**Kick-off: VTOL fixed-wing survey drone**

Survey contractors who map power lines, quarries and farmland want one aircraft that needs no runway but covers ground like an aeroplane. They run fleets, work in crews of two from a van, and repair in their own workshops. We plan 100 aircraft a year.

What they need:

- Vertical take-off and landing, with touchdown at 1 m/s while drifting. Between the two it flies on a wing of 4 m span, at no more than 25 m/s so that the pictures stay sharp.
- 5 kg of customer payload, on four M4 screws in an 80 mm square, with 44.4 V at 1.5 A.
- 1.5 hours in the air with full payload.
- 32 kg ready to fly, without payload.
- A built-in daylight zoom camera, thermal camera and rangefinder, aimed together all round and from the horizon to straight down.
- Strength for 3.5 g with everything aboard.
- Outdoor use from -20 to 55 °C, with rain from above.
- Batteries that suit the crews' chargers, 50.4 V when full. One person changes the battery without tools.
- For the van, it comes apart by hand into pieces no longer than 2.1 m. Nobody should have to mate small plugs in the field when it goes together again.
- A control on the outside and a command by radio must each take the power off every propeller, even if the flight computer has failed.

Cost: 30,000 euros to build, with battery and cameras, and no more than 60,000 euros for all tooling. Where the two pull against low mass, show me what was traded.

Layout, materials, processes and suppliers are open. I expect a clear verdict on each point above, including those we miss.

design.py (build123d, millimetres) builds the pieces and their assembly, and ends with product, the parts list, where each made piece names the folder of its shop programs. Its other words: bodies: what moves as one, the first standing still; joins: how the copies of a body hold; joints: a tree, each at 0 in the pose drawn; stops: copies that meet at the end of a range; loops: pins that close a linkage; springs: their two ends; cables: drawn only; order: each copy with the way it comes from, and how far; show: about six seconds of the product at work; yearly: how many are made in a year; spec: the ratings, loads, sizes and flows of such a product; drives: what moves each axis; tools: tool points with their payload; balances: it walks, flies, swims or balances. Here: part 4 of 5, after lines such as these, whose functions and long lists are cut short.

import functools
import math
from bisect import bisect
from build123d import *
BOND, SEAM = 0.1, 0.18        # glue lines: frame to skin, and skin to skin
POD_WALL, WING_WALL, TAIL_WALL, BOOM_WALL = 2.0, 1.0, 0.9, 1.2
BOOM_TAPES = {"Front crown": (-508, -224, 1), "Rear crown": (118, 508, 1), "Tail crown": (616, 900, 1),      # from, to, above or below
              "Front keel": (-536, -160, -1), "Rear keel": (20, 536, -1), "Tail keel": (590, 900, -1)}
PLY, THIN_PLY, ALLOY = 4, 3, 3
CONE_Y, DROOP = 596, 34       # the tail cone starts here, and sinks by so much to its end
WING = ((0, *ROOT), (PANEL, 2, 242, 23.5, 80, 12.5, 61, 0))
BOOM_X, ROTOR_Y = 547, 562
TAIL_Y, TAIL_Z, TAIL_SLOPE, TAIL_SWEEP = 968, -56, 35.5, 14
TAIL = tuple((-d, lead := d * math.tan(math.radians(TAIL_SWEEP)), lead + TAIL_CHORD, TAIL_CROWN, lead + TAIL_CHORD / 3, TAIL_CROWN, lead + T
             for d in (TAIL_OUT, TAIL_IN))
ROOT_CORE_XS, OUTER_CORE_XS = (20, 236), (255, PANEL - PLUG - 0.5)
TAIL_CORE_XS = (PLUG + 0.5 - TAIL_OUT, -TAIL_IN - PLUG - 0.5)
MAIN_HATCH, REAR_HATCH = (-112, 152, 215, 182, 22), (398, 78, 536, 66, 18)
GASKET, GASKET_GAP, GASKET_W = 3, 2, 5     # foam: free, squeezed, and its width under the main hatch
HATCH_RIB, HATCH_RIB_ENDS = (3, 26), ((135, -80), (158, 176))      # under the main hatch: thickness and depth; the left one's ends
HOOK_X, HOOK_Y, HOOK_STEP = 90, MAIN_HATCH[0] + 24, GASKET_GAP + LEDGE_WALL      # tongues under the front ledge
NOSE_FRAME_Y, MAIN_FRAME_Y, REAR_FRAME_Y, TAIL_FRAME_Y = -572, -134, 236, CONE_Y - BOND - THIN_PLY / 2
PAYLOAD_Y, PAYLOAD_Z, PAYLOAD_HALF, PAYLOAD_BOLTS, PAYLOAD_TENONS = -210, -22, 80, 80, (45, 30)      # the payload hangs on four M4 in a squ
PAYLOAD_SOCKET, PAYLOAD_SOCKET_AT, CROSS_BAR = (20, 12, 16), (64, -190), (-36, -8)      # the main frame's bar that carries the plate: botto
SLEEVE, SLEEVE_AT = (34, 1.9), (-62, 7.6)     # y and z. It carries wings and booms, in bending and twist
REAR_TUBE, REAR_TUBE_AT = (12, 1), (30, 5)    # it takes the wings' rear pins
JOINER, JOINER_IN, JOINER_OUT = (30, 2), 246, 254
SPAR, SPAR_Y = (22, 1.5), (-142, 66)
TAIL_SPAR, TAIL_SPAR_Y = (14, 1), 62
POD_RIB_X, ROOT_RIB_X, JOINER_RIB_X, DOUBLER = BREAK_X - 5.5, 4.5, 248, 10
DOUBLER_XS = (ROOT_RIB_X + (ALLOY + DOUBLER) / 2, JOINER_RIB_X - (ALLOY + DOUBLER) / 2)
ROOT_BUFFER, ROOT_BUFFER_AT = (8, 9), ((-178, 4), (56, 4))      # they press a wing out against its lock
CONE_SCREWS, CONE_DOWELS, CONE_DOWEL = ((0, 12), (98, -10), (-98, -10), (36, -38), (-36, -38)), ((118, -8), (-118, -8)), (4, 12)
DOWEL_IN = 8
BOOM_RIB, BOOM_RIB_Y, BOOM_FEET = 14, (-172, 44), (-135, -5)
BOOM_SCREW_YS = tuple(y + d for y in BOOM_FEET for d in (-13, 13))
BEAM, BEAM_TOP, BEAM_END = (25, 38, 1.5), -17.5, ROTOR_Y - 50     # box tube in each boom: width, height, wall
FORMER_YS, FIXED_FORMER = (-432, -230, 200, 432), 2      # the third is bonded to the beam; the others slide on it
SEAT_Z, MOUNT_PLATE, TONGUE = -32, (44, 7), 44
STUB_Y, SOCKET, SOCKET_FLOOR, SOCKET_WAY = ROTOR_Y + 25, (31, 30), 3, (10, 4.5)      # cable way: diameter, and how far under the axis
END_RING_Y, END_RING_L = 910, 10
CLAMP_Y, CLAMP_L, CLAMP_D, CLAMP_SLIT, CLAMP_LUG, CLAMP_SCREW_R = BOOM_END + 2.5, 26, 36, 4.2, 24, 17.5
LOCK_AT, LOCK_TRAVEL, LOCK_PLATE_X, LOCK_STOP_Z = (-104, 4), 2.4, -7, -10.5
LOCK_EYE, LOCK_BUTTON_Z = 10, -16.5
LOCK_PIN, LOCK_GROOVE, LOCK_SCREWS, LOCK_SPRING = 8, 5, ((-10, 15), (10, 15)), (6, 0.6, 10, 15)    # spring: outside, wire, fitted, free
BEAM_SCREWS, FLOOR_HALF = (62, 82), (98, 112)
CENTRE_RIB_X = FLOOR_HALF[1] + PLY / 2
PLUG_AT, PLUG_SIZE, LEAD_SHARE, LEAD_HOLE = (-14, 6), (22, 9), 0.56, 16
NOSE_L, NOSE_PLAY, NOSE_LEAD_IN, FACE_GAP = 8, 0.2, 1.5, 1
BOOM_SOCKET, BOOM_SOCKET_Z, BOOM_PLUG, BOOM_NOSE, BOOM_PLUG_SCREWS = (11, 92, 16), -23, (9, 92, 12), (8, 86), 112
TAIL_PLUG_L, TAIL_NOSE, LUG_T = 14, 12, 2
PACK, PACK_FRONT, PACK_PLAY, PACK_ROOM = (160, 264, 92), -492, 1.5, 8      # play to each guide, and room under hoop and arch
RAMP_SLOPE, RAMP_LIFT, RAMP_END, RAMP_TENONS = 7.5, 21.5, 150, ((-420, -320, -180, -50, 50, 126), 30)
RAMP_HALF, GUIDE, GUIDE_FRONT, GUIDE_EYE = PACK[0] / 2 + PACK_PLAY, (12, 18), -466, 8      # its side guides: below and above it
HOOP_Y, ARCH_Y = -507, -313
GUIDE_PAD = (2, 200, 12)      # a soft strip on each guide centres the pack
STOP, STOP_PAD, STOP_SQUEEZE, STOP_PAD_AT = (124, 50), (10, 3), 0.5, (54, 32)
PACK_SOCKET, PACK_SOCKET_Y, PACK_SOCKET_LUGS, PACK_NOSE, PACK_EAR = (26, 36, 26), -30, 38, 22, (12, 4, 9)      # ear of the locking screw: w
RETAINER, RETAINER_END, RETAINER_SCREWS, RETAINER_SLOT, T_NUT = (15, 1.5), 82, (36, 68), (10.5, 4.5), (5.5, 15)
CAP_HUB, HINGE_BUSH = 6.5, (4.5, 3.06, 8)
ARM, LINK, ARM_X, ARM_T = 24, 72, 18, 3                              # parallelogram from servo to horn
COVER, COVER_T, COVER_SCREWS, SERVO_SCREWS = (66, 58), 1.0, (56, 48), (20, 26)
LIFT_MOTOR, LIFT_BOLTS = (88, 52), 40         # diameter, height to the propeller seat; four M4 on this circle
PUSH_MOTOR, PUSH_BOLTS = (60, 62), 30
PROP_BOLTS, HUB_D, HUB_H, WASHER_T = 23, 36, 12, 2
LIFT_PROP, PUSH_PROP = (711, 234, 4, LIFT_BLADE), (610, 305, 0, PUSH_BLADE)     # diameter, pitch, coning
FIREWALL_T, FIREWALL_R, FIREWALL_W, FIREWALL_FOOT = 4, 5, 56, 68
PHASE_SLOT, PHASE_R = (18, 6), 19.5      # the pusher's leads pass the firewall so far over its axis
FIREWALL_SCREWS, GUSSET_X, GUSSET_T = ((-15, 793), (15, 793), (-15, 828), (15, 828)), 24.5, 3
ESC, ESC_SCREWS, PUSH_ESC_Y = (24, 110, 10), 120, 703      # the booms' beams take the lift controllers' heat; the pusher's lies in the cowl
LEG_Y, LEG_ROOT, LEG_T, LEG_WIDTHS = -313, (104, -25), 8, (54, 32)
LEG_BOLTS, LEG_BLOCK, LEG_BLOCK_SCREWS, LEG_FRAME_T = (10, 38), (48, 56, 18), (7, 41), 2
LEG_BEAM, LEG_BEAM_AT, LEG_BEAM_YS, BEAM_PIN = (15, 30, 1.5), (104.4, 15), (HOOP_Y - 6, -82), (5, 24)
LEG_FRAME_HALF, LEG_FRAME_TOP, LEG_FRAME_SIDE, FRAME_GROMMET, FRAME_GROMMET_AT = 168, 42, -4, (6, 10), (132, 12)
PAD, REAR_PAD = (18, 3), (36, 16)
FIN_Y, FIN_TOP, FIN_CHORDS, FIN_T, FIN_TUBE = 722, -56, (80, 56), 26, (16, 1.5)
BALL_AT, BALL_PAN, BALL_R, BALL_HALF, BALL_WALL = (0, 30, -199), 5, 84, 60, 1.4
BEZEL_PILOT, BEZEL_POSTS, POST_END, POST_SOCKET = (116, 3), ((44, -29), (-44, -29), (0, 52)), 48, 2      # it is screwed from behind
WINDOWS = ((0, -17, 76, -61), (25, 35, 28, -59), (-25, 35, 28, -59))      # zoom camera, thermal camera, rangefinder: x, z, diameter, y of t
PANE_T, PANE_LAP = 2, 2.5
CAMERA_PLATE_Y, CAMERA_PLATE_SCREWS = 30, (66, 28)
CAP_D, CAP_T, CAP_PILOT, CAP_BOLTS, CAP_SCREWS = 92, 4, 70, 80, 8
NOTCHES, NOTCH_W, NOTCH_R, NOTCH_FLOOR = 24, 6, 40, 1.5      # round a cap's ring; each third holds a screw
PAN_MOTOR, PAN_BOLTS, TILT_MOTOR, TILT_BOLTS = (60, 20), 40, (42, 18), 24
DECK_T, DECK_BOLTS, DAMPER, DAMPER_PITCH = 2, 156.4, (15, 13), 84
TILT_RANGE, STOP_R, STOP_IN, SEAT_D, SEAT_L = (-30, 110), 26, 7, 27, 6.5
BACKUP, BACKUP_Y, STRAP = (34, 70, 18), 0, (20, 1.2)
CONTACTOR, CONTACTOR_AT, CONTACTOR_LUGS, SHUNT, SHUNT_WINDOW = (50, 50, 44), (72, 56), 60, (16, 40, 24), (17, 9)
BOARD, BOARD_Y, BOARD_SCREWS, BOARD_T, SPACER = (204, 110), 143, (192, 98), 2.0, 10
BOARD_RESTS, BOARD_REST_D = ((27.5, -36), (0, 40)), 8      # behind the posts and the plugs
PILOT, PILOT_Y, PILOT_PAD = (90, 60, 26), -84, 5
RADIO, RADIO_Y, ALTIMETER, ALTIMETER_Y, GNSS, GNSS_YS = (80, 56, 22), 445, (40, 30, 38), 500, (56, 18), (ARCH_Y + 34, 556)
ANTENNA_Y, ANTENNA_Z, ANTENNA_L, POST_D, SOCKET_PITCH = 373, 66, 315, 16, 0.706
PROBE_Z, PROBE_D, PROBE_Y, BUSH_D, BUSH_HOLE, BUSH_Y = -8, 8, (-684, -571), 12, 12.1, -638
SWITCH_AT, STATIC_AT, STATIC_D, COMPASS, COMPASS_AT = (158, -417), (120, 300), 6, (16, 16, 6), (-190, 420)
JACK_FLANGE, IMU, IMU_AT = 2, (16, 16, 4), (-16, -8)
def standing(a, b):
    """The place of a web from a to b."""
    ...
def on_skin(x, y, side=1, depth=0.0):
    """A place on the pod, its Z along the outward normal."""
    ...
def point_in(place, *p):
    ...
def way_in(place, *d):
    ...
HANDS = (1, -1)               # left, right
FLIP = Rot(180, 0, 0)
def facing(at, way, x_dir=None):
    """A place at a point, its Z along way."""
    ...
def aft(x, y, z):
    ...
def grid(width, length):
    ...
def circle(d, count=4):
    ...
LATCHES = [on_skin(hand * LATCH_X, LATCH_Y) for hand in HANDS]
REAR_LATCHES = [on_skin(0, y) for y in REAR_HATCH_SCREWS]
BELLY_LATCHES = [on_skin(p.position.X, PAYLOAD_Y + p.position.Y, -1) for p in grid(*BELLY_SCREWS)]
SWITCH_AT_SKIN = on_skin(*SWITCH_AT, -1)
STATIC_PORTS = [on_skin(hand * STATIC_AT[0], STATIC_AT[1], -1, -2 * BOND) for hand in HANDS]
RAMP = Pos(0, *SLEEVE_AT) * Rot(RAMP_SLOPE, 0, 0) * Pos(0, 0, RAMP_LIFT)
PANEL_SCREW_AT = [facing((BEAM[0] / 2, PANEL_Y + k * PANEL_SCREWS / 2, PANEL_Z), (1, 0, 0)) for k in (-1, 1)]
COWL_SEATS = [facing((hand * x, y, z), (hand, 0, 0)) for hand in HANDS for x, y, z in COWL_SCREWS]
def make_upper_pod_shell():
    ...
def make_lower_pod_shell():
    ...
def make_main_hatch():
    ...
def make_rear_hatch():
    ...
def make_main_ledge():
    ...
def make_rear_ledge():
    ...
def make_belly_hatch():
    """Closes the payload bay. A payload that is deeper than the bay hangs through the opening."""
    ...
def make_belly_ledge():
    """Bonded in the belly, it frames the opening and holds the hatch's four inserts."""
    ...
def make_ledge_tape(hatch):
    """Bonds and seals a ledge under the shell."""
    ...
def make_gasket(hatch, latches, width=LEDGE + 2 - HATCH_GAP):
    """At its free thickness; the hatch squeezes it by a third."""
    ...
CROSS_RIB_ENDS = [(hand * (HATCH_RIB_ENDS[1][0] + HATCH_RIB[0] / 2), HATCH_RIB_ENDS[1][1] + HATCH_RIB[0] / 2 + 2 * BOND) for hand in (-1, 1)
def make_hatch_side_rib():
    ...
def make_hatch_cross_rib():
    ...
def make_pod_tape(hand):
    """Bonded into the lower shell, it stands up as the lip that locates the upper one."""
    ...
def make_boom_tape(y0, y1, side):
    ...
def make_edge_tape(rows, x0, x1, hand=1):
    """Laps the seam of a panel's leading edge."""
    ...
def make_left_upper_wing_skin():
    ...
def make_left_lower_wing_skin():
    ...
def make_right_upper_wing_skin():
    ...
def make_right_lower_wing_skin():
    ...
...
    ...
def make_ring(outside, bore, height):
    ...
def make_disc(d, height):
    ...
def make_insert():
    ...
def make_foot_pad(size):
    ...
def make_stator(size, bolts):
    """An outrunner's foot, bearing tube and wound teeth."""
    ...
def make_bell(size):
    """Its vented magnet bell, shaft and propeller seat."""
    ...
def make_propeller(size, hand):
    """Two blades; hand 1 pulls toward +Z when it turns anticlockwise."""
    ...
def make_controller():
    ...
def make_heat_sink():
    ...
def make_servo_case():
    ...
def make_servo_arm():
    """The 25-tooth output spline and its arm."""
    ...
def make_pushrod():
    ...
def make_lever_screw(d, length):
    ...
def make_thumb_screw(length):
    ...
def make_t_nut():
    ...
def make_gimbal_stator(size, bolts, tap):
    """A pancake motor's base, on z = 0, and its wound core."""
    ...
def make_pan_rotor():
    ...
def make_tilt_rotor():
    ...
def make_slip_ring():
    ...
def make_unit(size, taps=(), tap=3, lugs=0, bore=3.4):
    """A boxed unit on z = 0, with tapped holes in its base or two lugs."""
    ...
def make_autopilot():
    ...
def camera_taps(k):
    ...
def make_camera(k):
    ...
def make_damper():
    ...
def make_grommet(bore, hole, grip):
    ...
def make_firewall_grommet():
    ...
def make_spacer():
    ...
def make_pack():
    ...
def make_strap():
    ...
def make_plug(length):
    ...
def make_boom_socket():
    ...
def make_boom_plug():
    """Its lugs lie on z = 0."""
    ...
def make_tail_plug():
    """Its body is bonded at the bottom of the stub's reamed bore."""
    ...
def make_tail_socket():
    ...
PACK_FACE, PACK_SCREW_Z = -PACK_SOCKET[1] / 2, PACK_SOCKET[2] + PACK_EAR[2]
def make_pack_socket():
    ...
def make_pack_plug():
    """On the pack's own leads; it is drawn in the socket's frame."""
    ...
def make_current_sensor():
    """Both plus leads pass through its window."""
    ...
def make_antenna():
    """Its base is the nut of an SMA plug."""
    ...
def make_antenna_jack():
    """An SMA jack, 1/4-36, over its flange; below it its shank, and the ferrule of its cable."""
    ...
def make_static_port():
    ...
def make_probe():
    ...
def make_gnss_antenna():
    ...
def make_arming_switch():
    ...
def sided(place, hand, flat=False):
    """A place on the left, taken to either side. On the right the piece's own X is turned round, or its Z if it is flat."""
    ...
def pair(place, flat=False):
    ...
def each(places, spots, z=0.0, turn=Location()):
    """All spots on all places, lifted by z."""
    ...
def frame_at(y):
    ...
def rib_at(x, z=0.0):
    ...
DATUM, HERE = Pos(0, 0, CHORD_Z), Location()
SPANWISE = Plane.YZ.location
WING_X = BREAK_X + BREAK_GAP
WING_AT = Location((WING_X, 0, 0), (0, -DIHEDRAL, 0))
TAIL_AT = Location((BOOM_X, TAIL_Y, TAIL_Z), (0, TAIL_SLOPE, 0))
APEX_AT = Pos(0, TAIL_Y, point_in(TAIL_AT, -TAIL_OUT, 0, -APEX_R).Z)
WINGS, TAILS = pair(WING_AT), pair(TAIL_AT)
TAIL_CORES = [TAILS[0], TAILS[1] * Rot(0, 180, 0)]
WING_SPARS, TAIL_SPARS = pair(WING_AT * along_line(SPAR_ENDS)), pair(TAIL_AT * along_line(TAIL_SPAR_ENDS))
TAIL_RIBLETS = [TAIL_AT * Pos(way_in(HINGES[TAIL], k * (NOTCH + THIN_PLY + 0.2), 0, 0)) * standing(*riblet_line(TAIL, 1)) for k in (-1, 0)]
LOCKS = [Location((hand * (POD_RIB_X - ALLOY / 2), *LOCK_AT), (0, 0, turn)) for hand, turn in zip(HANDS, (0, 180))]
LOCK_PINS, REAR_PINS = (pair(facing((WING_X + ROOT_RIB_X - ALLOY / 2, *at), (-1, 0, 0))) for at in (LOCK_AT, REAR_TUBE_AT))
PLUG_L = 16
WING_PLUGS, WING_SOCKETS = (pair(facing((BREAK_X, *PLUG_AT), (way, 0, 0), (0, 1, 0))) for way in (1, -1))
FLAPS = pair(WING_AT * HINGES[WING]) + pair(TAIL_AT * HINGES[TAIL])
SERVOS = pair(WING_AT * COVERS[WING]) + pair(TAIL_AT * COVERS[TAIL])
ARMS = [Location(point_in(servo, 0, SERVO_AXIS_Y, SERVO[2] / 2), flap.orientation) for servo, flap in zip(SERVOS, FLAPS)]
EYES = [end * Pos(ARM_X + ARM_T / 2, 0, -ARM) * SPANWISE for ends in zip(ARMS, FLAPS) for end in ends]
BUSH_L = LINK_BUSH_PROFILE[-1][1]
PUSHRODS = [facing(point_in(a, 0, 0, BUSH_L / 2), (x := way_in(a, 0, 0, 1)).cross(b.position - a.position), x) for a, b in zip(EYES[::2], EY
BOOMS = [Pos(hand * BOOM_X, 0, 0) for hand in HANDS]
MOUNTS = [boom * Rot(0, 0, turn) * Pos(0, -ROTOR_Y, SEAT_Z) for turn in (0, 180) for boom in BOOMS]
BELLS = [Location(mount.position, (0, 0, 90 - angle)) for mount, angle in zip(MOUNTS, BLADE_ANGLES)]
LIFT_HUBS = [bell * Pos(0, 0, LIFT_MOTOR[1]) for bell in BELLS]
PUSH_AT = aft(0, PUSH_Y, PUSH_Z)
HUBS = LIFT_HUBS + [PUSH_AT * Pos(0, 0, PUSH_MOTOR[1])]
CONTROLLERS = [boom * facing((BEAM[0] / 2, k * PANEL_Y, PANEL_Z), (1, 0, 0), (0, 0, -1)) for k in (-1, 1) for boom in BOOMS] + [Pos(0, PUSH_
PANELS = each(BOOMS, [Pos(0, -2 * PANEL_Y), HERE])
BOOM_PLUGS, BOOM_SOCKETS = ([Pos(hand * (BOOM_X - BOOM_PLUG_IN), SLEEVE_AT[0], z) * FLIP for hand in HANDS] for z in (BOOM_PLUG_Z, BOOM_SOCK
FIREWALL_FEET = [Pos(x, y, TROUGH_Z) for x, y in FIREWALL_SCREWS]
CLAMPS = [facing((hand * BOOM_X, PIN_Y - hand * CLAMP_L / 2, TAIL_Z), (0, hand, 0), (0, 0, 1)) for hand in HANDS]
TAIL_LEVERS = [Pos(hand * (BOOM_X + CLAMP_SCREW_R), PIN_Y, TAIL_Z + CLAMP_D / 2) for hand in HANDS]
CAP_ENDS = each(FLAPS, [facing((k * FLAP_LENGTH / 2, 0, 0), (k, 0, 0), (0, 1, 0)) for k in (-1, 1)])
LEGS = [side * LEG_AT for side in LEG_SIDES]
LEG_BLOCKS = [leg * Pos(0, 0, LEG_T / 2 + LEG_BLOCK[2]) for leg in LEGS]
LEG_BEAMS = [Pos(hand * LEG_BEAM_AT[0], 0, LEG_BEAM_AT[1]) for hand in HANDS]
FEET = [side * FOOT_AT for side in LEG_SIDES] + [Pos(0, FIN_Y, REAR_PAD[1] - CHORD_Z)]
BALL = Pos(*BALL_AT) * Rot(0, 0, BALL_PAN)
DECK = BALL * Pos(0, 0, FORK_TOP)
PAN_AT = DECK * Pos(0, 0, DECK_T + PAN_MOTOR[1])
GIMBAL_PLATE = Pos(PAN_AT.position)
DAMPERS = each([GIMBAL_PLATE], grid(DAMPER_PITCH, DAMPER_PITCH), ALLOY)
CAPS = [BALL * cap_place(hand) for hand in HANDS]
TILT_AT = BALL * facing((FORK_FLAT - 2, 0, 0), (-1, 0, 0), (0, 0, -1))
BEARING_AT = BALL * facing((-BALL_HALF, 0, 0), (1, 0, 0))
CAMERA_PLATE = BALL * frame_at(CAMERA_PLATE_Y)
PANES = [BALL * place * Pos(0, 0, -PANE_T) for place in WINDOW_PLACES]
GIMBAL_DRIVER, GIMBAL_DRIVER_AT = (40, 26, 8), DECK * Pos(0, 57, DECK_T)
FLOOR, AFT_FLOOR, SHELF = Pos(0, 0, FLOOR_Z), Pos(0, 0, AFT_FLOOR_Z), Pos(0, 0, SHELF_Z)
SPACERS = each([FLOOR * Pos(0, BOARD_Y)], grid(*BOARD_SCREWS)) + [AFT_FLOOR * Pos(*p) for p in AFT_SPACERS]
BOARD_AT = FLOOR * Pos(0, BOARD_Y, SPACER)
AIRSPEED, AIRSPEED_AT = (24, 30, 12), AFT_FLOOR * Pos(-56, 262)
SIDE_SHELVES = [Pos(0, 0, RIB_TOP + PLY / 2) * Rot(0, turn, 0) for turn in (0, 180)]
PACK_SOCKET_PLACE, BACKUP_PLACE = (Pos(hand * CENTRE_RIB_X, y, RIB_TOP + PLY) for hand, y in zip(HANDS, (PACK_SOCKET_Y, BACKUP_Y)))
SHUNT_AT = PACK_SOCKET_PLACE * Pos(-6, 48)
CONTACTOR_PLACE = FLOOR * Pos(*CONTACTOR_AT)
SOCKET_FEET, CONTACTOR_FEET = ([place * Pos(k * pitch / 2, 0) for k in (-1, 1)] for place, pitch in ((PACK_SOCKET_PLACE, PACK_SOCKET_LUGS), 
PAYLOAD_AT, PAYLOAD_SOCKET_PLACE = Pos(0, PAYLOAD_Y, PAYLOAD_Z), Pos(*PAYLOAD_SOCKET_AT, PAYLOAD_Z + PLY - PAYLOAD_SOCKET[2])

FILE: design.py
PACK_SHOES = [Pos(0, y, ramp_z(y, PACK[2])) * Rot(RAMP_SLOPE, 0, 0) for y in (HOOP_Y, ARCH_Y)]
COMPASS_PLACE = on_skin(*COMPASS_AT, -1, POD_WALL + 0.15) * FLIP
JACK_AT = Pos(0, ANTENNA_Y, ANTENNA_Z)
RETAINER_AT = [RAMP * Pos(0, y) for y in RETAINER_SCREWS]
BOSSES, BELLY_BOSSES = ([latch * Pos(0, 0, -POD_WALL - BOND) for latch in latches] for latches in (LATCHES + REAR_LATCHES, BELLY_LATCHES))
HOOKS = [on_skin(hand * HOOK_X, HOOK_Y, 1, POD_WALL + 0.22) for hand in HANDS]


def wing_ribs(x):
    return pair(rib_at(WING_X + x, rise(x)), True)


def placed(piece, places):
    return [DATUM * place * piece for place in places]


LOCKED_SCREWS = {"Leg frame screw": "ISO4762 M5x12", "Leg bolt": "ISO4762 M6x25", "Boom screw": "ISO4762 M5x12", "Mount screw": "ISO4762 M4x10",
                 "Lift motor screw": "ISO4762 M4x12", "Pusher screw": "ISO4762 M4x10", "Firewall screw": "ISO4762 M4x10", "Propeller screw": "ISO4762 M3x20",
                 "Contactor screw": "ISO4762 M4x8", "Socket screw": "ISO4762 M4x8", "Servo screw": "ISO7380 M2.5x4", "Camera screw": "ISO4762 M2.5x6",
                 "Tilt motor screw": "ISO4762 M2.5x8", "Pan rotor screw": "ISO7380 M3x6", "Pan stator screw": "ISO7380 M3x8", "Damper screw": "ISO7380 M3x8",
                 "Spacer screw": "ISO7380 M3x8", "Board screw": "ISO7380 M3x6", "Radio screw": "ISO7380 M3x6", "Altimeter screw": "ISO7380 M3x6"}
SCREWS = {**{f"{name}, thread lock": size for name, size in LOCKED_SCREWS.items()}, "Hatch screw": "ISO7380 M4x10", "Link screw": "ISO4762 M3x14",
          **dict.fromkeys(("Cover screw", "Cap screw"), "TAPPING 2.2x6.5"),
          **dict.fromkeys(("Controller screw", "Panel screw", "Cone screw", "Cowl screw", "Lock screw", "Boom plug screw", "Deck screw", "Ball screw", "Camera plate screw"), "TAPPING 2.9x9.5")}


def screws(name, places):
    return placed(make_screw(SCREWS[name]), places)


if __name__ == "__main__":
    assembly = Compound(children=[
        DATUM * make_lower_pod_shell(),  # Lower pod shell-1
        DATUM * make_upper_pod_shell(),  # Upper pod shell-1
        DATUM * make_main_hatch(),  # Main hatch-1
        DATUM * make_rear_hatch(),  # Rear hatch-1
        DATUM * make_main_ledge(),  # Main ledge-1
        DATUM * make_rear_ledge(),  # Rear ledge-1
        DATUM * make_belly_hatch(),  # Belly hatch-1
        DATUM * make_belly_ledge(),  # Belly ledge-1
        DATUM * make_ledge_tape(MAIN_HATCH),  # Main ledge tape-1
        DATUM * make_ledge_tape(REAR_HATCH),  # Rear ledge tape-1
        DATUM * make_gasket(MAIN_HATCH, LATCHES, GASKET_W),  # Main gasket-1
        DATUM * make_gasket(REAR_HATCH, REAR_LATCHES),  # Rear gasket-1
        *placed(make_hatch_side_rib(), pair(standing(*HATCH_RIB_ENDS), True)),  # Hatch side rib
        DATUM * standing(*CROSS_RIB_ENDS) * make_hatch_cross_rib(),  # Hatch cross rib-1
        DATUM * make_pod_tape(1),  # Left pod tape-1
        DATUM * make_pod_tape(-1),  # Right pod tape-1
        *placed(make_hatch_tongue(), HOOKS),  # Hatch tongue
        *placed(make_latch_boss(), BOSSES),  # Latch boss
        *placed(make_insert(), BOSSES + FIREWALL_FEET + BELLY_BOSSES),  # Insert
        *placed(make_lever_screw(4, 12), LATCHES),  # Lever screw
        *screws("Hatch screw", REAR_LATCHES + each(BELLY_LATCHES, [HERE], BOND)),  # Hatch screw
        DATUM * frame_at(NOSE_FRAME_Y) * make_nose_frame(),  # Nose frame-1
        DATUM * frame_at(HOOP_Y) * make_pack_hoop(),  # Pack hoop-1
        DATUM * frame_at(ARCH_Y) * make_pack_arch(),  # Pack arch-1
        *placed(make_pack_shoe(), PACK_SHOES),  # Pack shoe
        *placed(make_shoe_pad(), PACK_SHOES),  # Shoe pad
        DATUM * RAMP * make_ramp(),  # Ramp-1
        *placed(make_ramp_guide(), [RAMP * rib_at(hand * (RAMP_HALF + PLY / 2)) for hand in HANDS]),  # Ramp guide
        *placed(make_guide_pad(), [RAMP * Pos(hand * (RAMP_HALF - GUIDE_PAD[0] / 2), PACK_FRONT + PACK[1] / 2 + 10, GUIDE[1] / 2) for hand in HANDS]),  # Guide pad
        DATUM * RAMP * make_pack_stop(),  # Pack stop-1
        *placed(make_foot_pad(STOP_PAD), [RAMP * frame_at(STOP_FACE) * Pos(*at) for at in both_sides(STOP_PAD_AT)]),  # Pack buffer
        DATUM * RAMP * make_retainer(),  # Retainer-1
        *placed(make_t_nut(), each(RETAINER_AT + CONTACTOR_FEET + SOCKET_FEET, [HERE], -PLY) + each([PAYLOAD_AT], grid(PAYLOAD_BOLTS, PAYLOAD_BOLTS), PLY, FLIP)),  # T-nut
        *placed(make_thumb_screw(20), each(RETAINER_AT, [HERE], RETAINER[0])),  # Retainer screw
        DATUM * frame_at(MAIN_FRAME_Y) * make_main_frame(),  # Main frame-1
        DATUM * frame_at(REAR_FRAME_Y) * make_rear_frame(),  # Rear frame-1
        DATUM * frame_at(TAIL_FRAME_Y) * make_tail_frame(),  # Tail frame-1
        *placed(make_centre_rib(), pair(rib_at(CENTRE_RIB_X), True)),  # Centre rib
        DATUM * SHELF * make_nose_shelf(),  # Nose shelf-1
        *placed(make_side_shelf(), SIDE_SHELVES),  # Side shelf
        DATUM * Pos(0, 0, PAYLOAD_Z) * make_payload_plate(),  # Payload plate-1
        DATUM * PAYLOAD_SOCKET_PLACE * make_unit(PAYLOAD_SOCKET),  # Payload socket-1
        DATUM * FLOOR * make_floor(),  # Floor-1
        DATUM * AFT_FLOOR * make_aft_floor(),  # Aft floor-1
        DATUM * facing((-CENTRE_SPAN / 2, *SLEEVE_AT), (1, 0, 0)) * make_centre_sleeve(),  # Centre sleeve-1
        DATUM * facing((-CENTRE_SPAN / 2, *REAR_TUBE_AT), (1, 0, 0)) * make_rear_tube(),  # Rear tube-1
        *placed(make_pod_rib(), pair(rib_at(POD_RIB_X), True)),  # Pod rib
        *placed(make_boom_rib(), [boom * rib_at(BOOM_RIB / 2) for boom in BOOMS]),  # Boom rib
        *placed(make_ring(BOOM_RIB_BORES[3][1] - BOND, 12, BOOM_RIB), [boom * rib_at(-BOOM_RIB / 2) * Pos(*BOOM_RIB_BORES[3][0]) for boom in BOOMS]),  # Rib bush
        *placed(make_plug_carrier(), [facing((hand * (BOOM_X - BOOM_RIB / 2), *SLEEVE_AT), (-hand, 0, 0), (0, -hand, 0)) for hand in HANDS]),  # Plug carrier
        *placed(make_boom_plug(), BOOM_PLUGS),  # Boom plug
        *screws("Boom plug screw", each(BOOM_PLUGS, [Pos(0, k * BOOM_PLUG_SCREWS / 2) for k in (-1, 1)], LUG_T)),  # Boom plug screw
        *placed(make_boom_fairing(), BOOMS),  # Boom fairing
        *placed(make_lock_housing(), LOCKS),  # Lock housing
        *placed(make_lock_slider(), each(LOCKS, [Pos(LOCK_PLATE_X, 0) * SPANWISE])),  # Lock slider
        *placed(make_lock_button(), each(LOCKS, [Pos(LOCK_PLATE_X, 0)], LOCK_BUTTON_Z)),  # Lock button
        *placed(make_lock_spring(), each(LOCKS, [Pos(LOCK_PLATE_X, 0)], 10)),  # Lock spring
        *placed(make_disc(2, 12), each(LOCKS, [Pos(LOCK_PLATE_X - 6, 0, LOCK_STOP_Z) * SPANWISE])),  # Lock dowel
        *screws("Lock screw", each(LOCKS, [Pos(ALLOY, y, z) * SPANWISE for y, z in LOCK_SCREWS])),  # Lock screw
        *placed(make_plug(PLUG_L), WING_SOCKETS),  # Wing socket
        *placed(make_disc(*ROOT_BUFFER), [facing((hand * (POD_RIB_X + ALLOY / 2), *at), (hand, 0, 0)) for hand in HANDS for at in ROOT_BUFFER_AT]),  # Root buffer

        DATUM * make_tail_cone(),  # Tail cone-1
        *screws("Cone screw", each([frame_at(TAIL_FRAME_Y)], [Pos(*at) for at in CONE_SCREWS], THIN_PLY / 2)),  # Cone screw
        *placed(make_disc(*CONE_DOWEL), [frame_at(CONE_Y + DOWEL_IN) * Pos(*at) for at in CONE_DOWELS]),  # Cone dowel
        DATUM * make_cowl(),  # Cowl-1
        *screws("Cowl screw", COWL_SEATS),  # Cowl screw
        DATUM * PUSH_AT * make_firewall(),  # Firewall-1
        *placed(make_gusset(), [PUSH_AT * Pos(hand * GUSSET_X, 0) * SPANWISE for hand in HANDS]),  # Gusset
        DATUM * PUSH_AT * Pos(0, -PHASE_R, -FIREWALL_T) * make_firewall_grommet(),  # Firewall grommet-1
        *screws("Firewall screw, thread lock", each(FIREWALL_FEET, [HERE], FIREWALL_T)),  # Firewall screw, thread lock

        DATUM * PUSH_AT * make_stator(PUSH_MOTOR, PUSH_BOLTS),  # Pusher motor stator-1
        DATUM * PUSH_AT * make_bell(PUSH_MOTOR),  # Pusher motor bell-1
        *screws("Pusher screw, thread lock", each([PUSH_AT], circle(PUSH_BOLTS), -FIREWALL_T, FLIP)),  # Pusher screw, thread lock
        DATUM * HUBS[-1] * Pos(0, 0, HUB_H) * FLIP * make_propeller(PUSH_PROP, 1),  # Pusher propeller-1

        DATUM * frame_at(LEG_FRAME_YS[0]) * make_front_leg_frame(),  # Front leg frame-1
        DATUM * frame_at(LEG_FRAME_YS[1]) * make_rear_leg_frame(),  # Rear leg frame-1
        *placed(make_grommet(*FRAME_GROMMET, LEG_FRAME_T), each(map(frame_at, LEG_FRAME_YS), [Pos(*at) for at in both_sides(FRAME_GROMMET_AT)])),  # Frame grommet
        *placed(make_leg_beam(), LEG_BEAMS),  # Leg beam
        *placed(make_disc(*BEAM_PIN), each(LEG_BEAMS, [Pos(-BEAM_PIN[1] / 2, y) * SPANWISE for y in BEAM_PIN_YS])),  # Beam pin
        *placed(make_leg_block(), LEG_BLOCKS),  # Leg block
        *screws("Leg frame screw, thread lock", [facing((hand * p.X, y + k * LEG_FRAME_T / 2, p.Z), (0, k, 0))
                                    for k, y in zip((-1, 1), LEG_FRAME_YS) for hand in HANDS for p in LEG_SIDE_SCREWS]),  # Leg frame screw, thread lock
        *placed(make_front_leg(), LEGS),  # Front leg
        *screws("Leg bolt, thread lock", each(LEGS, [Pos(x, 0) for x in LEG_BOLTS], -LEG_T / 2, FLIP)),  # Leg bolt, thread lock
        *placed(make_shoe(), FEET[:2]),  # Shoe
        DATUM * make_rear_leg(),  # Rear leg-1
        DATUM * FEET[2] * Pos(0, 0, 4) * make_rear_leg_tube(),  # Rear leg tube-1
        *placed(make_foot_pad(PAD), FEET[:2]),  # Foot pad
        DATUM * FEET[2] * make_foot_pad(REAR_PAD),  # Rear foot-1

        *placed(make_boom_beam(), BOOMS),  # Boom beam
        *placed(make_left_boom_half(), BOOMS),  # Left boom half
        *placed(make_right_boom_half(), BOOMS),  # Right boom half
        *placed(make_boom_tape(*BOOM_TAPES["Front crown"]), BOOMS),  # Front crown tape
        *placed(make_boom_tape(*BOOM_TAPES["Rear crown"]), BOOMS),  # Rear crown tape
        *placed(make_boom_tape(*BOOM_TAPES["Tail crown"]), BOOMS),  # Tail crown tape
        *placed(make_boom_tape(*BOOM_TAPES["Front keel"]), BOOMS),  # Front keel tape
        *placed(make_boom_tape(*BOOM_TAPES["Rear keel"]), BOOMS),  # Rear keel tape
        *placed(make_boom_tape(*BOOM_TAPES["Tail keel"]), BOOMS),  # Tail keel tape
        *placed(make_boom_socket(), BOOM_SOCKETS),  # Boom socket
        *placed(make_boom_former(), each(BOOMS, [frame_at(y) for y in FORMER_YS])),  # Boom former
        *placed(make_boom_end_ring(), each(BOOMS, [frame_at(END_RING_Y)])),  # Boom end ring
        *placed(make_boom_panel(), PANELS),  # Boom panel
        *screws("Panel screw", each(PANELS, PANEL_SCREW_AT, 3)),  # Panel screw
        *screws("Boom screw, thread lock", each(BOOMS, [Pos(0, y) for y in BOOM_SCREW_YS], BEAM_TOP - BEAM[2], FLIP)),  # Boom screw, thread lock
        *placed(make_front_motor_mount(), MOUNTS[:2]),  # Front motor mount
        *placed(make_rear_motor_mount(), MOUNTS[2:]),  # Rear motor mount
        *screws("Mount screw, thread lock", each(MOUNTS, [Pos(0, y) for y in BEAM_SCREWS], BEAM_TOP - SEAT_Z)),  # Mount screw, thread lock
        *placed(make_stator(LIFT_MOTOR, LIFT_BOLTS), MOUNTS),  # Lift motor stator
        *placed(make_bell(LIFT_MOTOR), BELLS),  # Lift motor bell
        *screws("Lift motor screw, thread lock", each(MOUNTS, circle(LIFT_BOLTS), -MOUNT_PLATE[1], FLIP)),  # Lift motor screw, thread lock
        *placed(make_propeller(LIFT_PROP, -1), LIFT_HUBS[::3]),  # Clockwise propeller
        *placed(make_propeller(LIFT_PROP, 1), LIFT_HUBS[1:3]),  # Anticlockwise propeller
        *placed(make_hub_washer(), each(HUBS, [HERE], HUB_H)),  # Hub washer
        *screws("Propeller screw, thread lock", each(HUBS, circle(PROP_BOLTS), HUB_H + WASHER_T)),  # Propeller screw, thread lock
        *placed(make_controller(), CONTROLLERS),  # Speed controller
        *screws("Controller screw", each(CONTROLLERS, [Pos(0, k * ESC_SCREWS / 2) for k in (-1, 1)], 2)),  # Controller screw
        DATUM * CONTROLLERS[-1] * Pos(0, 0, ESC[2]) * make_heat_sink(),  # Heat sink-1
        *placed(make_grommet(6, SOCKET_WAY[0], SOCKET_FLOOR), [aft(hand * BOOM_X, STUB_Y - SOCKET_FLOOR / 2, TAIL_Z - SOCKET_WAY[1]) for hand in HANDS]),  # Mount grommet
        *placed(make_tail_plug(), [aft(hand * BOOM_X, SPIGOT_Y - FACE_GAP, TAIL_Z) for hand in HANDS]),  # Tail plug
        *placed(make_tail_stub(), [facing((hand * BOOM_X, STUB_Y, TAIL_Z), (0, 1, 0), (0, 0, hand)) for hand in HANDS]),  # Tail stub
        *placed(make_tail_clamp(), CLAMPS),  # Tail clamp
        *placed(make_lever_screw(5, 30), TAIL_LEVERS),  # Clamp lever
        *placed(make_thumb_screw(10), [Pos(hand * BOOM_X, PIN_Y, TAIL_Z - CLAMP_D / 2) * FLIP for hand in HANDS]),  # Safety screw

        DATUM * WINGS[0] * make_left_lower_wing_skin(),  # Left lower wing skin-1
        DATUM * WINGS[0] * make_left_upper_wing_skin(),  # Left upper wing skin-1
        DATUM * WINGS[1] * make_right_lower_wing_skin(),  # Right lower wing skin-1
        DATUM * WINGS[1] * make_right_upper_wing_skin(),  # Right upper wing skin-1
        DATUM * WINGS[0] * tip_lean(1) * make_left_wing_tip(),  # Left wing tip-1
        DATUM * WINGS[1] * tip_lean(-1) * make_right_wing_tip(),  # Right wing tip-1
        *placed(make_wing_spar(), WING_SPARS),  # Wing spar
        *placed(make_joiner_tube(), pair(facing((WING_X - JOINER_IN, *SLEEVE_AT), (1, 0, 0)))),  # Joiner tube
        *placed(make_root_rib(), wing_ribs(ROOT_RIB_X)),  # Root rib
        *placed(make_joiner_rib(), wing_ribs(JOINER_RIB_X)),  # Joiner rib
        *placed(make_grommet(10, LEAD_HOLE, ALLOY), each(wing_ribs(JOINER_RIB_X), [Pos(*lead_spot(JOINER_RIB_X))])),  # Grommet
        *placed(make_root_doubler(), wing_ribs(DOUBLER_XS[0])),  # Root doubler
        *placed(make_joiner_doubler(), wing_ribs(DOUBLER_XS[1])),  # Joiner doubler
        DATUM * WINGS[0] * make_left_root_core(),  # Left root core-1
        DATUM * WINGS[1] * make_right_root_core(),  # Right root core-1
        DATUM * WINGS[0] * make_left_outer_core(),  # Left outer core-1
        DATUM * WINGS[1] * make_right_outer_core(),  # Right outer core-1
        DATUM * WINGS[0] * make_edge_tape(WING, 1, OUTER_CORE_XS[1]),  # Left wing tape-1
        DATUM * WINGS[1] * make_edge_tape(WING, 1, OUTER_CORE_XS[1], -1),  # Right wing tape-1
        *placed(make_inner_aileron_riblet(), pair(WING_AT * standing(*riblet_line(WING, -1)), True)),  # Inner aileron riblet
        *placed(make_outer_aileron_riblet(), pair(WING_AT * standing(*riblet_line(WING, 1)), True)),  # Outer aileron riblet
        *placed(make_wing_false_spar(), pair(WING_AT * standing(*false_spar_line(WING)), True)),  # Wing false spar
        *placed(make_lock_pin(), LOCK_PINS),  # Lock pin
        *placed(make_rear_pin(), REAR_PINS),  # Rear pin
        *placed(make_nut(6), each(LOCK_PINS + REAR_PINS, [HERE], -ALLOY, FLIP)),  # Pin nut
        *placed(make_plug(PLUG_L), WING_PLUGS),  # Wing plug

        DATUM * TAILS[0] * make_left_lower_tail_skin(),  # Left lower tail skin-1
        DATUM * TAILS[0] * make_left_upper_tail_skin(),  # Left upper tail skin-1
        DATUM * TAILS[1] * make_right_lower_tail_skin(),  # Right lower tail skin-1
        DATUM * TAILS[1] * make_right_upper_tail_skin(),  # Right upper tail skin-1
        DATUM * TAILS[0] * make_left_tail_root(),  # Left tail root-1
        DATUM * TAILS[1] * make_right_tail_root(),  # Right tail root-1
        DATUM * APEX_AT * make_tail_apex(),  # Tail apex-1
        *placed(make_tail_core(), TAIL_CORES),  # Tail core
        *placed(make_edge_tape(TAIL, *TAIL_CORE_XS), TAIL_CORES),  # Tail tape
        *placed(make_tail_spar(), TAIL_SPARS),  # Tail spar
        *placed(make_tail_spigot(), [aft(hand * BOOM_X, SPIGOT_Y, TAIL_Z) for hand in HANDS]),  # Tail spigot
        *placed(make_tail_socket(), [aft(hand * BOOM_X, SPIGOT_Y, TAIL_Z) for hand in HANDS]),  # Tail socket
        *placed(make_tail_riblet(), [sided(place, hand, True) for hand in HANDS for place in TAIL_RIBLETS]),  # Tail riblet
        *placed(make_tail_false_spar(), pair(TAIL_AT * standing(*false_spar_line(TAIL)), True)),  # Tail false spar

        *placed(make_control_surface(), FLAPS),  # Control surface
        *placed(make_surface_cap(), CAP_ENDS),  # Surface cap
        *placed(make_ring(*HINGE_BUSH), each(CAP_ENDS, [HERE], -CAP_HUB)),  # Hinge bush
        *placed(make_hinge_rod(), each(FLAPS, [SPANWISE])),  # Hinge rod
        *placed(make_horn(), each(FLAPS, [Pos(ARM_X, 0)])),  # Horn
        *placed(make_servo_frame(), SERVOS),  # Servo frame
        *placed(make_servo_cover(), SERVOS),  # Servo cover
        *screws("Cover screw", each(SERVOS, grid(*COVER_SCREWS), -COVER_T, FLIP)),  # Cover screw
        *placed(make_servo_case(), SERVOS),  # Servo case
        *placed(make_servo_arm(), ARMS),  # Servo arm
        *screws("Servo screw, thread lock", each(SERVOS, grid(*SERVO_SCREWS), -COVER_T, FLIP)),  # Servo screw, thread lock
        *placed(make_pushrod(), PUSHRODS),  # Pushrod
        *placed(make_link_bush(), EYES),  # Link bush
        *screws("Link screw", each(EYES, [HERE], BUSH_L)),  # Link screw
        *placed(make_nut(3), each(EYES, [HERE], -ARM_T, FLIP)),  # Link nut

        DATUM * GIMBAL_PLATE * make_gimbal_plate(),  # Gimbal plate-1
        *placed(make_damper(), DAMPERS),  # Gimbal damper
        *screws("Damper screw, thread lock", each(DAMPERS, [Pos(0, 0, -ALLOY) * FLIP]) + each(DAMPERS, [HERE], DAMPER[1] + PLY)),  # Damper screw, thread lock
        DATUM * GIMBAL_PLATE * FLIP * make_gimbal_stator(PAN_MOTOR, PAN_BOLTS, 3),  # Pan motor stator-1
        DATUM * PAN_AT * FLIP * make_pan_rotor(),  # Pan motor rotor-1
        *screws("Pan stator screw, thread lock", each([GIMBAL_PLATE], circle(PAN_BOLTS), ALLOY)),  # Pan stator screw, thread lock
        *screws("Pan rotor screw, thread lock", each([DECK], circle(PAN_BOLTS), 0, FLIP)),  # Pan rotor screw, thread lock
        DATUM * GIMBAL_PLATE * Pos(0, 0, ALLOY) * make_slip_ring(),  # Slip ring body-1
        DATUM * DECK * make_disc(7, 21),  # Slip ring rotor-1
        DATUM * DECK * make_fork_deck(),  # Fork deck-1
        DATUM * GIMBAL_DRIVER_AT * make_unit(GIMBAL_DRIVER),  # Gimbal driver-1
        *screws("Deck screw", each([DECK], circle(DECK_BOLTS), DECK_T)),  # Deck screw
        DATUM * BALL * make_gimbal_fork(),  # Gimbal fork-1
        DATUM * CAPS[0] * make_motor_cap(),  # Motor cap-1
        DATUM * CAPS[1] * make_axle_cap(),  # Axle cap-1
        DATUM * CAPS[1] * facing((0, -4, AXLE_HOLE_Z), (0, -1, 0)) * make_ring(AXLE_HOLE - BOND, 3.6, 5),  # Cable bush-1
        *screws("Cap screw", each(CAPS, circle(CAP_BOLTS, CAP_SCREWS), NOTCH_FLOOR)),  # Cap screw
        *placed(make_cap_dome(), each(CAPS, [HERE], NOTCH_FLOOR)),  # Cap dome
        DATUM * TILT_AT * make_gimbal_stator(TILT_MOTOR, TILT_BOLTS, 2.5),  # Tilt motor stator-1
        DATUM * TILT_AT * make_tilt_rotor(),  # Tilt motor rotor-1
        *screws("Tilt motor screw, thread lock", each(CAPS[:1], circle(TILT_BOLTS), NOTCH_FLOOR)),  # Tilt motor screw, thread lock
        DATUM * BEARING_AT * FLIP * make_bearing_sleeve(),  # Bearing sleeve-1
        DATUM * BEARING_AT * make_ring(17.9, 15, 5),  # Tilt bearing inner ring-1
        DATUM * BEARING_AT * make_ring(24, 18.3, 5),  # Tilt bearing outer ring-1
        DATUM * BALL * facing(stop_spot(STOP_IN - BALL_HALF, 0), (-1, 0, 0)) * make_disc(3, 12),  # Tilt stop pin-1
        DATUM * BALL * make_rear_ball_shell(),  # Rear ball shell-1
        DATUM * BALL * make_front_ball_shell(),  # Front ball shell-1
        *screws("Ball screw", [BALL * aft(x, POST_END + 3, z) for x, z in BEZEL_POSTS]),  # Ball screw
        DATUM * CAMERA_PLATE * make_camera_plate(),  # Camera plate-1
        *screws("Camera plate screw", each([CAMERA_PLATE], grid(*CAMERA_PLATE_SCREWS))),  # Camera plate screw
        DATUM * CAMERA_PLATE * Pos(*WINDOWS[0][:2]) * make_camera(0),  # Zoom camera-1
        DATUM * CAMERA_PLATE * Pos(*WINDOWS[1][:2]) * make_camera(1),  # Thermal camera-1
        DATUM * CAMERA_PLATE * Pos(*WINDOWS[2][:2]) * make_camera(2),  # Rangefinder-1
        DATUM * CAMERA_PLATE * Pos(*IMU_AT, -DECK_T) * FLIP * make_unit(IMU),  # Inertial sensor-1
        *screws("Camera screw, thread lock", each([CAMERA_PLATE], [Pos(*p) for p in camera_screws()], -DECK_T, FLIP)),  # Camera screw, thread lock
        DATUM * PANES[0] * make_disc(WINDOWS[0][2], PANE_T),  # Zoom window-1
        DATUM * PANES[1] * make_disc(WINDOWS[1][2], PANE_T),  # Thermal window-1
        DATUM * PANES[2] * make_disc(WINDOWS[2][2], PANE_T),  # Rangefinder window-1

        DATUM * RAMP * Pos(0, PACK_FRONT + PACK[1] / 2) * make_pack(),  # Battery pack-1
        DATUM * PACK_SOCKET_PLACE * make_pack_socket(),  # Pack socket-1
        *screws("Socket screw, thread lock", each(SOCKET_FEET, [HERE], LUG_T)),  # Socket screw, thread lock
        DATUM * PACK_SOCKET_PLACE * make_pack_plug(),  # Pack plug-1
        DATUM * PACK_SOCKET_PLACE * facing((0, PACK_FACE - PACK_EAR[1], PACK_SCREW_Z), (0, -1, 0)) * make_thumb_screw(10),  # Pack plug screw-1
        DATUM * BACKUP_PLACE * make_unit(BACKUP),  # Backup battery-1
        DATUM * BACKUP_PLACE * make_strap(),  # Battery strap-1
        DATUM * CONTACTOR_PLACE * make_unit(CONTACTOR, lugs=CONTACTOR_LUGS, bore=4.5),  # Contactor-1
        *screws("Contactor screw, thread lock", each(CONTACTOR_FEET, [HERE], LUG_T)),  # Contactor screw, thread lock
        DATUM * SHUNT_AT * make_current_sensor(),  # Current sensor-1
        DATUM * BOARD_AT * make_power_board(),  # Power board-1
        *placed(make_spacer(), SPACERS),  # Spacer
        *placed(make_disc(BOARD_REST_D, SPACER), [FLOOR * Pos(x, BOARD_Y + y) for x, y in BOARD_RESTS]),  # Board rest
        *screws("Spacer screw, thread lock", each(SPACERS, [HERE], -PLY, FLIP)),  # Spacer screw, thread lock
        *screws("Board screw, thread lock", each(SPACERS[:4], [HERE], SPACER + BOARD_T)),  # Board screw, thread lock
        DATUM * FLOOR * Pos(0, PILOT_Y) * make_unit((*PILOT[:2], PILOT_PAD)),  # Autopilot pad-1
        DATUM * FLOOR * Pos(0, PILOT_Y, PILOT_PAD) * make_autopilot(),  # Autopilot-1
        DATUM * AFT_FLOOR * Pos(0, RADIO_Y, SPACER) * make_unit(RADIO, lugs=RADIO_LUGS),  # Radio-1
        *screws("Radio screw, thread lock", each(SPACERS[4:6], [HERE], SPACER + 2)),  # Radio screw, thread lock
        DATUM * AFT_FLOOR * Pos(0, ALTIMETER_Y, SPACER) * make_unit(ALTIMETER, lugs=ALTIMETER_LUGS),  # Altimeter-1
        *screws("Altimeter screw, thread lock", each(SPACERS[6:], [HERE], SPACER + 2)),  # Altimeter screw, thread lock
        *placed(make_gnss_antenna(), [SHELF * Pos(0, GNSS_YS[0]), AFT_FLOOR * Pos(0, GNSS_YS[1])]),  # GNSS receiver
        DATUM * AIRSPEED_AT * make_unit(AIRSPEED),  # Airspeed sensor-1
        *placed(make_static_port(), STATIC_PORTS),  # Static port
        DATUM * COMPASS_PLACE * make_unit(COMPASS),  # Compass-1
        DATUM * frame_at(PROBE_Y[1]) * Pos(0, PROBE_Z) * make_probe(),  # Pitot probe-1
        DATUM * frame_at(BUSH_Y) * Pos(0, PROBE_Z) * make_probe_bush(),  # Probe bush-1
        DATUM * AFT_FLOOR * Pos(0, ANTENNA_Y) * make_antenna_post(),  # Antenna post-1
        DATUM * JACK_AT * make_antenna_jack(),  # Antenna jack-1
        DATUM * JACK_AT * Pos(0, 0, JACK_FLANGE) * make_antenna(),  # Antenna-1
        DATUM * SWITCH_AT_SKIN * make_arming_switch(),  # Arming switch-1
        DATUM * SWITCH_AT_SKIN * Pos(0, 0, -POD_WALL - 0.3) * FLIP * make_nut(12),  # Switch nut-1
    ])


# ================================================================ the product
GREY, BLACK = "#8d9096 paint", "black paint"
AL_7075, AL_6061, STEEL = "aluminium 7075-T6", "aluminium 6061-T6", "stainless steel 303"
MADE = {
    ("ASA", GREY): ("Lower pod shell", "Upper pod shell", "Main hatch", "Rear hatch", "Main ledge", "Left boom half", "Right boom half",
                    *(f"{hand} {side} {panel} skin" for hand in ("Left", "Right") for side in ("lower", "upper") for panel in ("wing", "tail")),
                    "Control surface"),
    ("PA12", GREY): ("Tail cone", "Cowl", "Rear leg", "Boom panel", "Boom fairing", "Belly hatch", "Left wing tip", "Right wing tip", "Left tail root", "Right tail root", "Tail apex",
                     "Gimbal fork", "Front ball shell", "Rear ball shell", "Horn", "Lock button", "Surface cap", "Cap dome"),
    ("PA12", "black plastic"): ("Rear ledge", "Hatch tongue", "Latch boss", "Lock housing", "Servo frame", "Shoe", "Boom end ring", "Pack stop",
                                "Pack shoe", "Belly ledge", "Plug carrier", "Boom former"),
    ("ASA", "grey plastic"): ("Hatch side rib", "Hatch cross rib"),
    ("plywood", "birch"): ("Nose frame", "Main frame", "Rear frame", "Tail frame", "Centre rib", "Nose shelf", "Side shelf", "Floor", "Aft floor", "Payload plate", "Root doubler", "Joiner doubler",
                           "Pack hoop", "Pack arch", "Ramp", "Ramp guide", "Inner aileron riblet", "Outer aileron riblet", "Tail riblet", "Wing false spar", "Tail false spar"),
    (AL_7075, "aluminium"): ("Front leg frame", "Rear leg frame", "Pod rib", "Root rib", "Joiner rib", "Camera plate", "Fork deck", "Gimbal plate",
                             "Tail stub", "Tail spigot", "Boom rib", "Leg block", "Rear pin", "Front motor mount", "Rear motor mount"),
    (AL_7075, BLACK): ("Front leg", "Hub washer", "Tail clamp"),
    (AL_6061, "aluminium"): ("Boom beam", "Leg beam", "Hinge rod", "Bearing sleeve", "Retainer"),
    (AL_6061, BLACK): ("Antenna post", "Probe bush"),
    (AL_6061, GREY): ("Servo cover",),
    (AL_6061, "#4a4d55 paint"): ("Motor cap", "Axle cap"),
    ("aluminium 5052-H32", "aluminium"): ("Firewall", "Gusset"),
    (STEEL, "stainless steel"): ("Lock pin", "Link bush"),
    ("stainless steel 304", "stainless steel"): ("Lock slider", "Lock spring"),
    ("FR4", "green"): ("Power board",),
    ("foam", "white foam"): ("Left root core", "Right root core", "Left outer core", "Right outer core", "Tail core"),
}


def thread(d, pitch, at, length, male=False):
    """A thread from a place along its Z."""
    return {"male": male, "d": d, "pitch": pitch, "from": list(at.position), "to": list(point_in(at, 0, 0, length))}


def tapped(d, places, depth):
    return [thread(d, {2.5: 0.45, 3: 0.5, 4: 0.7, 5: 0.8, 6: 1}[d], at, depth) for at in places]


def unit(name, grams, finish="black plastic", **more):
    return {"bought": name, "grams": grams, "finish": finish, **more}


def carbon_tube(kind, size, length):
    d, wall = size
    grams = math.pi * (d - wall) * wall * length * CARBON_DENSITY
    return unit(f"{kind} {d} x {d - 2 * wall:g}, {length:g} long", round(grams), "black plastic", material="carbon fibre")


CARBON_DENSITY = 1.55e-3      # grams a cubic millimetre
CARBON_TUBE = "roll-wrapped carbon tube"
LIFT_UNIT = "brushless outrunner motor 8125, 150 rpm/V, 50 V 2500 W lasting, 4500 W peak, with magnetic parking encoder"
PUSH_UNIT = "brushless outrunner motor 5330, 160 rpm/V, 50 V 2500 W, with magnetic parking encoder"

SERVO_UNIT = "digital wing servo 7.4 V 2 N m, metal gears 300:1, magnetic encoder, sealed"
PAN_UNIT, TILT_UNIT = (f"brushless gimbal motor {size}, 12 V, hollow shaft, with magnetic encoder" for size in (5208, 3506))
SLIP_RING = "capsule slip ring 12.5 mm, 12 ways, 2 A"
LIFT_PROP_UNIT = "carbon propeller 28 x 9.2 in"
BOOM_WAYS, TAIL_WAYS, PACK_WAYS = "4 x 120 A and 11 signal ways", "3 ring contacts, 5 A", "4 x 180 A and 4 x 15 A"
BOUGHT = {
    **{name: {"bought": size} for name, size in SCREWS.items()},
    "Insert": {"bought": "INSERT M4x8"}, "Pin nut": {"bought": "ISO7040 M6"}, "Link nut": {"bought": "ISO10511 M3"},
    "Switch nut": {"bought": "ISO4035 M12x1"}, "Lock dowel": {"bought": "ISO2338 2x12"}, "Beam pin": {"bought": "ISO2338 5x24"}, "Cone dowel": {"bought": "ISO2338 4x12"}, "Tilt stop pin": {"bought": "ISO2338 3x12"},
    "Tilt bearing inner ring": {"bought": "BEARING 6802"}, "Tilt bearing outer ring": {"bought": "BEARING 6802"}, "Foot pad": {"bought": "FOOT 18x3"},
    "Pack buffer": {"bought": "FOOT 10x3"}, "Rear foot": unit("rubber buffer 36 x 16", 19, "black rubber", material="rubber"),
    "Root buffer": unit("self-adhesive rubber buffer 8 x 9", 0.5, "black rubber", material="rubber"),
    "Lever screw": unit("clamping lever screw M4x12 with a nylon locking patch", 6, "#c0281e plastic", threads=[thread(4, 0.7, FLIP, 12, True)]),
    "Clamp lever": unit("clamping lever screw M5x30 with a nylon locking patch", 11, "#c0281e plastic", threads=[thread(5, 0.8, FLIP, 30, True)]),
    **{name: unit(f"knurled thumb screw M4x{length} with a nylon locking patch", grams, threads=[thread(4, 0.7, FLIP, length, True)])
       for name, length, grams in (("Safety screw", 10, 3), ("Pack plug screw", 10, 3), ("Retainer screw", 20, 4))},
    "T-nut": unit("pronged T-nut M4", 2, "zinc steel", threads=tapped(4, [Pos(0, 0, -1)], PLY + 0.8)),      # its prongs are left out
    "Centre sleeve": carbon_tube(CARBON_TUBE + " with 0 and 45 degree plies", SLEEVE, CENTRE_SPAN), "Rear tube": carbon_tube(CARBON_TUBE, REAR_TUBE, CENTRE_SPAN),
    "Joiner tube": carbon_tube("ground carbon wing joiner tube", JOINER, JOINER_IN + JOINER_OUT), "Wing spar": carbon_tube(CARBON_TUBE, SPAR, SPAR_L),
    "Tail spar": carbon_tube(CARBON_TUBE, TAIL_SPAR, TAIL_SPAR_L), "Rear leg tube": carbon_tube(CARBON_TUBE, FIN_TUBE, FIN_TUBE_L),
    "Hinge bush": unit("polymer plain bush 3 x 4.5 x 8", 0.1, material="PA6"),
    "Lift motor stator": unit(LIFT_UNIT, 505, "copper", threads=tapped(4, circle(LIFT_BOLTS), 7)),
    "Lift motor bell": unit(LIFT_UNIT, 295, BLACK, threads=tapped(3, each([HERE], circle(PROP_BOLTS), LIFT_MOTOR[1], FLIP), 9)),
    "Pusher motor stator": unit(PUSH_UNIT, 370, "copper", threads=tapped(4, circle(PUSH_BOLTS), 7)),
    "Pusher motor bell": unit(PUSH_UNIT, 230, BLACK, threads=tapped(3, each([HERE], circle(PROP_BOLTS), PUSH_MOTOR[1], FLIP), 9)),
    "Clockwise propeller": unit(LIFT_PROP_UNIT + " CW", 100, BLACK), "Anticlockwise propeller": unit(LIFT_PROP_UNIT + " CCW", 100, BLACK),
    "Pusher propeller": unit("carbon pusher propeller 24 x 12 in", 105, BLACK),
    "Speed controller": unit("potted brushless speed controller 100 V, limited to 100 A from the supply and 130 A to the motor, in a flat aluminium case", 100, BLACK),
    "Heat sink": unit("extruded aluminium heat sink 80 x 40 x 35, 8 fins, black anodised", 67, BLACK, material="aluminium 6063-T6"),
    "Servo case": unit(SERVO_UNIT, 42, threads=tapped(2.5, grid(*SERVO_SCREWS), 4)), "Servo arm": unit(SERVO_UNIT, 5, "aluminium"),
    "Pushrod": unit("M3 pushrod with two rod ends, 72 between eyes", 6, "stainless steel"),
    "Pan motor stator": unit(PAN_UNIT, 120, BLACK, threads=tapped(3, circle(PAN_BOLTS), 6)),
    "Pan motor rotor": unit(PAN_UNIT, 70, BLACK, threads=tapped(3, each([HERE], circle(PAN_BOLTS), PAN_MOTOR[1], FLIP), 5)),
    "Tilt motor stator": unit(TILT_UNIT, 50, BLACK, threads=tapped(2.5, circle(TILT_BOLTS), 6)), "Tilt motor rotor": unit(TILT_UNIT, 30, BLACK),
    "Slip ring body": unit(SLIP_RING, 8), "Slip ring rotor": unit(SLIP_RING, 3),      # its flange is bonded, and the three holes in it are left out
    "Gimbal driver": unit("two-axis gimbal driver 12 V 3 A with inertial sensor input", 15),
    "Inertial sensor": unit("six-axis inertial sensor module 3.3 V for the gimbal driver, self-adhesive", 3),
    "Gimbal damper": unit("silicone vibration damper 15 x 13, M3 both ends", 5, "black rubber", material="silicone",
                          threads=tapped(3, [HERE, Pos(0, 0, DAMPER[1]) * FLIP], 5.5)),
    "Zoom camera": unit("30x zoom block camera 12 V 4 W", 260, threads=tapped(2.5, [Pos(*p) for p in camera_taps(0)], 7)),
    "Thermal camera": unit("thermal camera core 640 x 512 with lens, 12 V 2 W", 95, threads=tapped(2.5, [Pos(*p) for p in camera_taps(1)], 7)),
    "Rangefinder": unit("laser rangefinder module 12 V 1 W", 40, threads=tapped(2.5, [Pos(*p) for p in camera_taps(2)], 7)),
    "Zoom window": unit("coated glass window 76 x 2", 23, "clear", material="glass"),
    "Thermal window": unit("germanium window 28 x 2", 8, "#22252b paint", material="glass"),
    "Rangefinder window": unit("coated glass window 28 x 2", 4, "clear", material="glass"),
    "Battery pack": unit("lithium battery pack 12S 44.4 V 44 Ah with protection board, thermistor, 300 A fuse, separately fused 15 A avionics and 2 A coil outlets, handle and leads",
                         8800, "#27415f plastic"),
    "Pack plug": unit(f"keyed battery plug with a locking ear, {PACK_WAYS}, crimped to the pack's leads", 55),
    "Pack socket": unit(f"keyed battery socket with two lugs and a locking ear, {PACK_WAYS}", 60, threads=tapped(4, [facing((0, PACK_FACE, PACK_SCREW_Z), (0, 1, 0))], 2 * PACK_EAR[1])),
    "Payload socket": unit("keyed latching panel socket, 2 x 5 A and 6 signal ways", 6),
    "Shoe pad": unit("soft EPDM foam pad 60 x 36 x 5 with a PTFE face, self-adhesive", 2, "black foam", material="foam"),
    "Guide pad": unit("soft EPDM foam strip 200 x 12 x 2 with a PTFE face, self-adhesive", 1, "black foam", material="foam"),
    "Backup battery": unit("lithium battery pack 2S 7.4 V 2.2 Ah with protection board, thermistor and two separately fused outlets", 95, "#27415f plastic"),
    "Contactor": unit("sealed DC contactor 100 V 300 A with pre-charge, 48 V 2 W coil with suppressor", 300),
    "Battery strap": unit("hook-and-loop battery strap 20 mm", 4, "black fabric", material="fabric", flexible=True),
    "Spacer": unit("hexagon spacer M3x10, tapped through", 0.6, "aluminium", threads=tapped(3, [HERE], SPACER)),
    "Autopilot": unit("autopilot 5 V 5 W with triple inertial sensors, on its carrier board with a back-up supply input", 150, "#d9641e plastic"),
    "Autopilot pad": unit("self-adhesive damping foam pad 90 x 60 x 5", 4, "black foam", material="foam"),
    "Board rest": unit("self-adhesive nylon board support 8 x 10", 0.5, material="PA6"),
    "Current sensor": unit("Hall current and voltage sensor 60 V 400 A, self-adhesive", 30),
    "Radio": unit("data and video radio 12 V 10 W with a back-up supply input and a latching stop relay", 140, "aluminium"),
    "Altimeter": unit("laser altimeter 5 V 1 W", 35),
    "GNSS receiver": unit("GNSS receiver with antenna, 5 V, self-adhesive", 45), "Compass": unit("three-axis compass module 5 V, self-adhesive", 4),
    "Airspeed sensor": unit("digital airspeed sensor 5 V, self-adhesive", 10),
    "Pitot probe": unit("pitot tube 8 x 113, total pressure only", 15, BLACK), "Static port": unit("flush static port 12 mm with a hose barb", 1, "aluminium"),
    "Antenna": unit("glass-fibre antenna 50 ohm, SMA plug 1/4-36", 70, BLACK, threads=[thread(6.35, SOCKET_PITCH, HERE, 7)]),
    "Antenna jack": unit("SMA bulkhead jack 50 ohm, 1/4-36, crimped to its coaxial lead", 6, BLACK,
                         threads=[thread(6.35, SOCKET_PITCH, FLIP, 8, True), thread(6.35, SOCKET_PITCH, Pos(0, 0, JACK_FLANGE), 6, True)]),
    "Arming switch": unit("sealed latching stop and arming switch M12, 60 V 2 A", 14, "#c0281e plastic", threads=[thread(12, 1, FLIP, 14, True)]),
    "Grommet": unit("rubber grommet for a 16 mm hole", 2, "black rubber", material="rubber"), "Cable bush": unit("nylon cable bush 5 x 5", 0.1, material="PA6"),
    # The connectors are drawn without their pins
    "Wing socket": unit("keyed blind-mate socket whose insert floats 1 mm each way, 3 ways, 5 A", 4), "Wing plug": unit("keyed blind-mate plug with a lead-in, 3 ways, 5 A", 4),
    "Tail socket": unit(f"round blind-mate socket, {TAIL_WAYS}", 4), "Tail plug": unit(f"round blind-mate plug with a lead-in, whose insert floats 0.5 mm each way, {TAIL_WAYS}", 6),
    "Boom socket": unit(f"keyed blind-mate socket, {BOOM_WAYS}", 34), "Boom plug": unit(f"keyed blind-mate plug with a lead-in, whose insert floats 1 mm each way, {BOOM_WAYS}", 36),
    **{name: unit("glass-fibre joining tape, laid in adhesive", grams, "white plastic", material="fabric")
       for name, grams in (("Left pod tape", 12), ("Right pod tape", 12), ("Left wing tape", 13), ("Right wing tape", 13), ("Tail tape", 4),
                           *((f"{name} tape", round((y1 - y0) / 70)) for name, (y0, y1, _) in BOOM_TAPES.items()))},
    "Mount grommet": unit("rubber grommet for a 10 mm hole", 0.5, "black rubber", material="rubber"), "Rib bush": unit("nylon cable bush 14 x 14", 0.6, material="PA6"),
    "Frame grommet": unit("rubber grommet for a 10 mm hole in 2 mm plate", 0.5, "black rubber", material="rubber"),
    "Firewall grommet": unit("oval rubber grommet for an 18 x 6 slot", 0.5, "black rubber", material="rubber"),
    **{f"{hatch} gasket": unit(f"soft EPDM foam gasket 3 mm, self-adhesive, die-cut for the {hatch.lower()} hatch", grams, "black foam", material="foam")
       for hatch, grams in (("Main", 3), ("Rear", 3))},
    **{f"{hatch} ledge tape": unit(f"structural acrylic foam tape 12 x 2, {length} long", grams, "grey foam", material="foam") for hatch, length, grams in (("Main", 1400, 26), ("Rear", 620, 12))},
}
PIECES = {name: {"folder": name.lower().replace(" ", "_"), "material": material, "finish": finish} for (material, finish), names in MADE.items() for name in names}
for pin in ("Lock pin", "Rear pin"):
    PIECES[pin]["threads"] = [thread(6, 1, Pos(0, 0, STUD[0][1]), 9, True)]


def batch(name, k=0, size=1):
    """The k-th batch of so many copies."""
    return [f"{name}-{k * size + n + 1}" for n in range(size)]


def one(name, k=0):
    return f"{name}-{k + 1}"


def firsts(*names):
    return [one(name) for name in names]


def joined(how, first, *others):
    return [[first, other, how] for other in others]


def world(place, *p):
    return list(point_in(DATUM * place, *(p or (0, 0, 0))))


def put(copies, way=(0, 0, 1), travel=60, **more):
    return {"put": [copies] if isinstance(copies, str) else copies, "from": list(way), "travel": travel, **more}


def axial(copies, place, travel=30):
    """Put on along a place's Z; from behind if the travel is negative."""
    return put(copies, way_in(place, 0, 0, math.copysign(1, travel)), abs(travel))


def group(name, parts, *way, **more):
    return [{"group": name, "steps": parts}, put("@" + name, *way, **more)]


def hinge(name, on, moves, place, axis=(0, 0, 1), **more):
    return {"name": name, "type": "hinge", "on": on, "moves": moves, "at": world(place), "axis": list(way_in(place, *axis)), **more}


ABOVE, BELOW, AHEAD, BEHIND, LEFT, RIGHT = (0, 0, 1), (0, 0, -1), (0, -1, 0), (0, 1, 0), (1, 0, 0), (-1, 0, 0)
UP_RAMP = way_in(RAMP, 0, 1, 0)
SIDES = ("Left", "Right")
PROPELLERS = ("Clockwise propeller-1", "Anticlockwise propeller-1", "Anticlockwise propeller-2", "Clockwise propeller-2", "Pusher propeller-1")
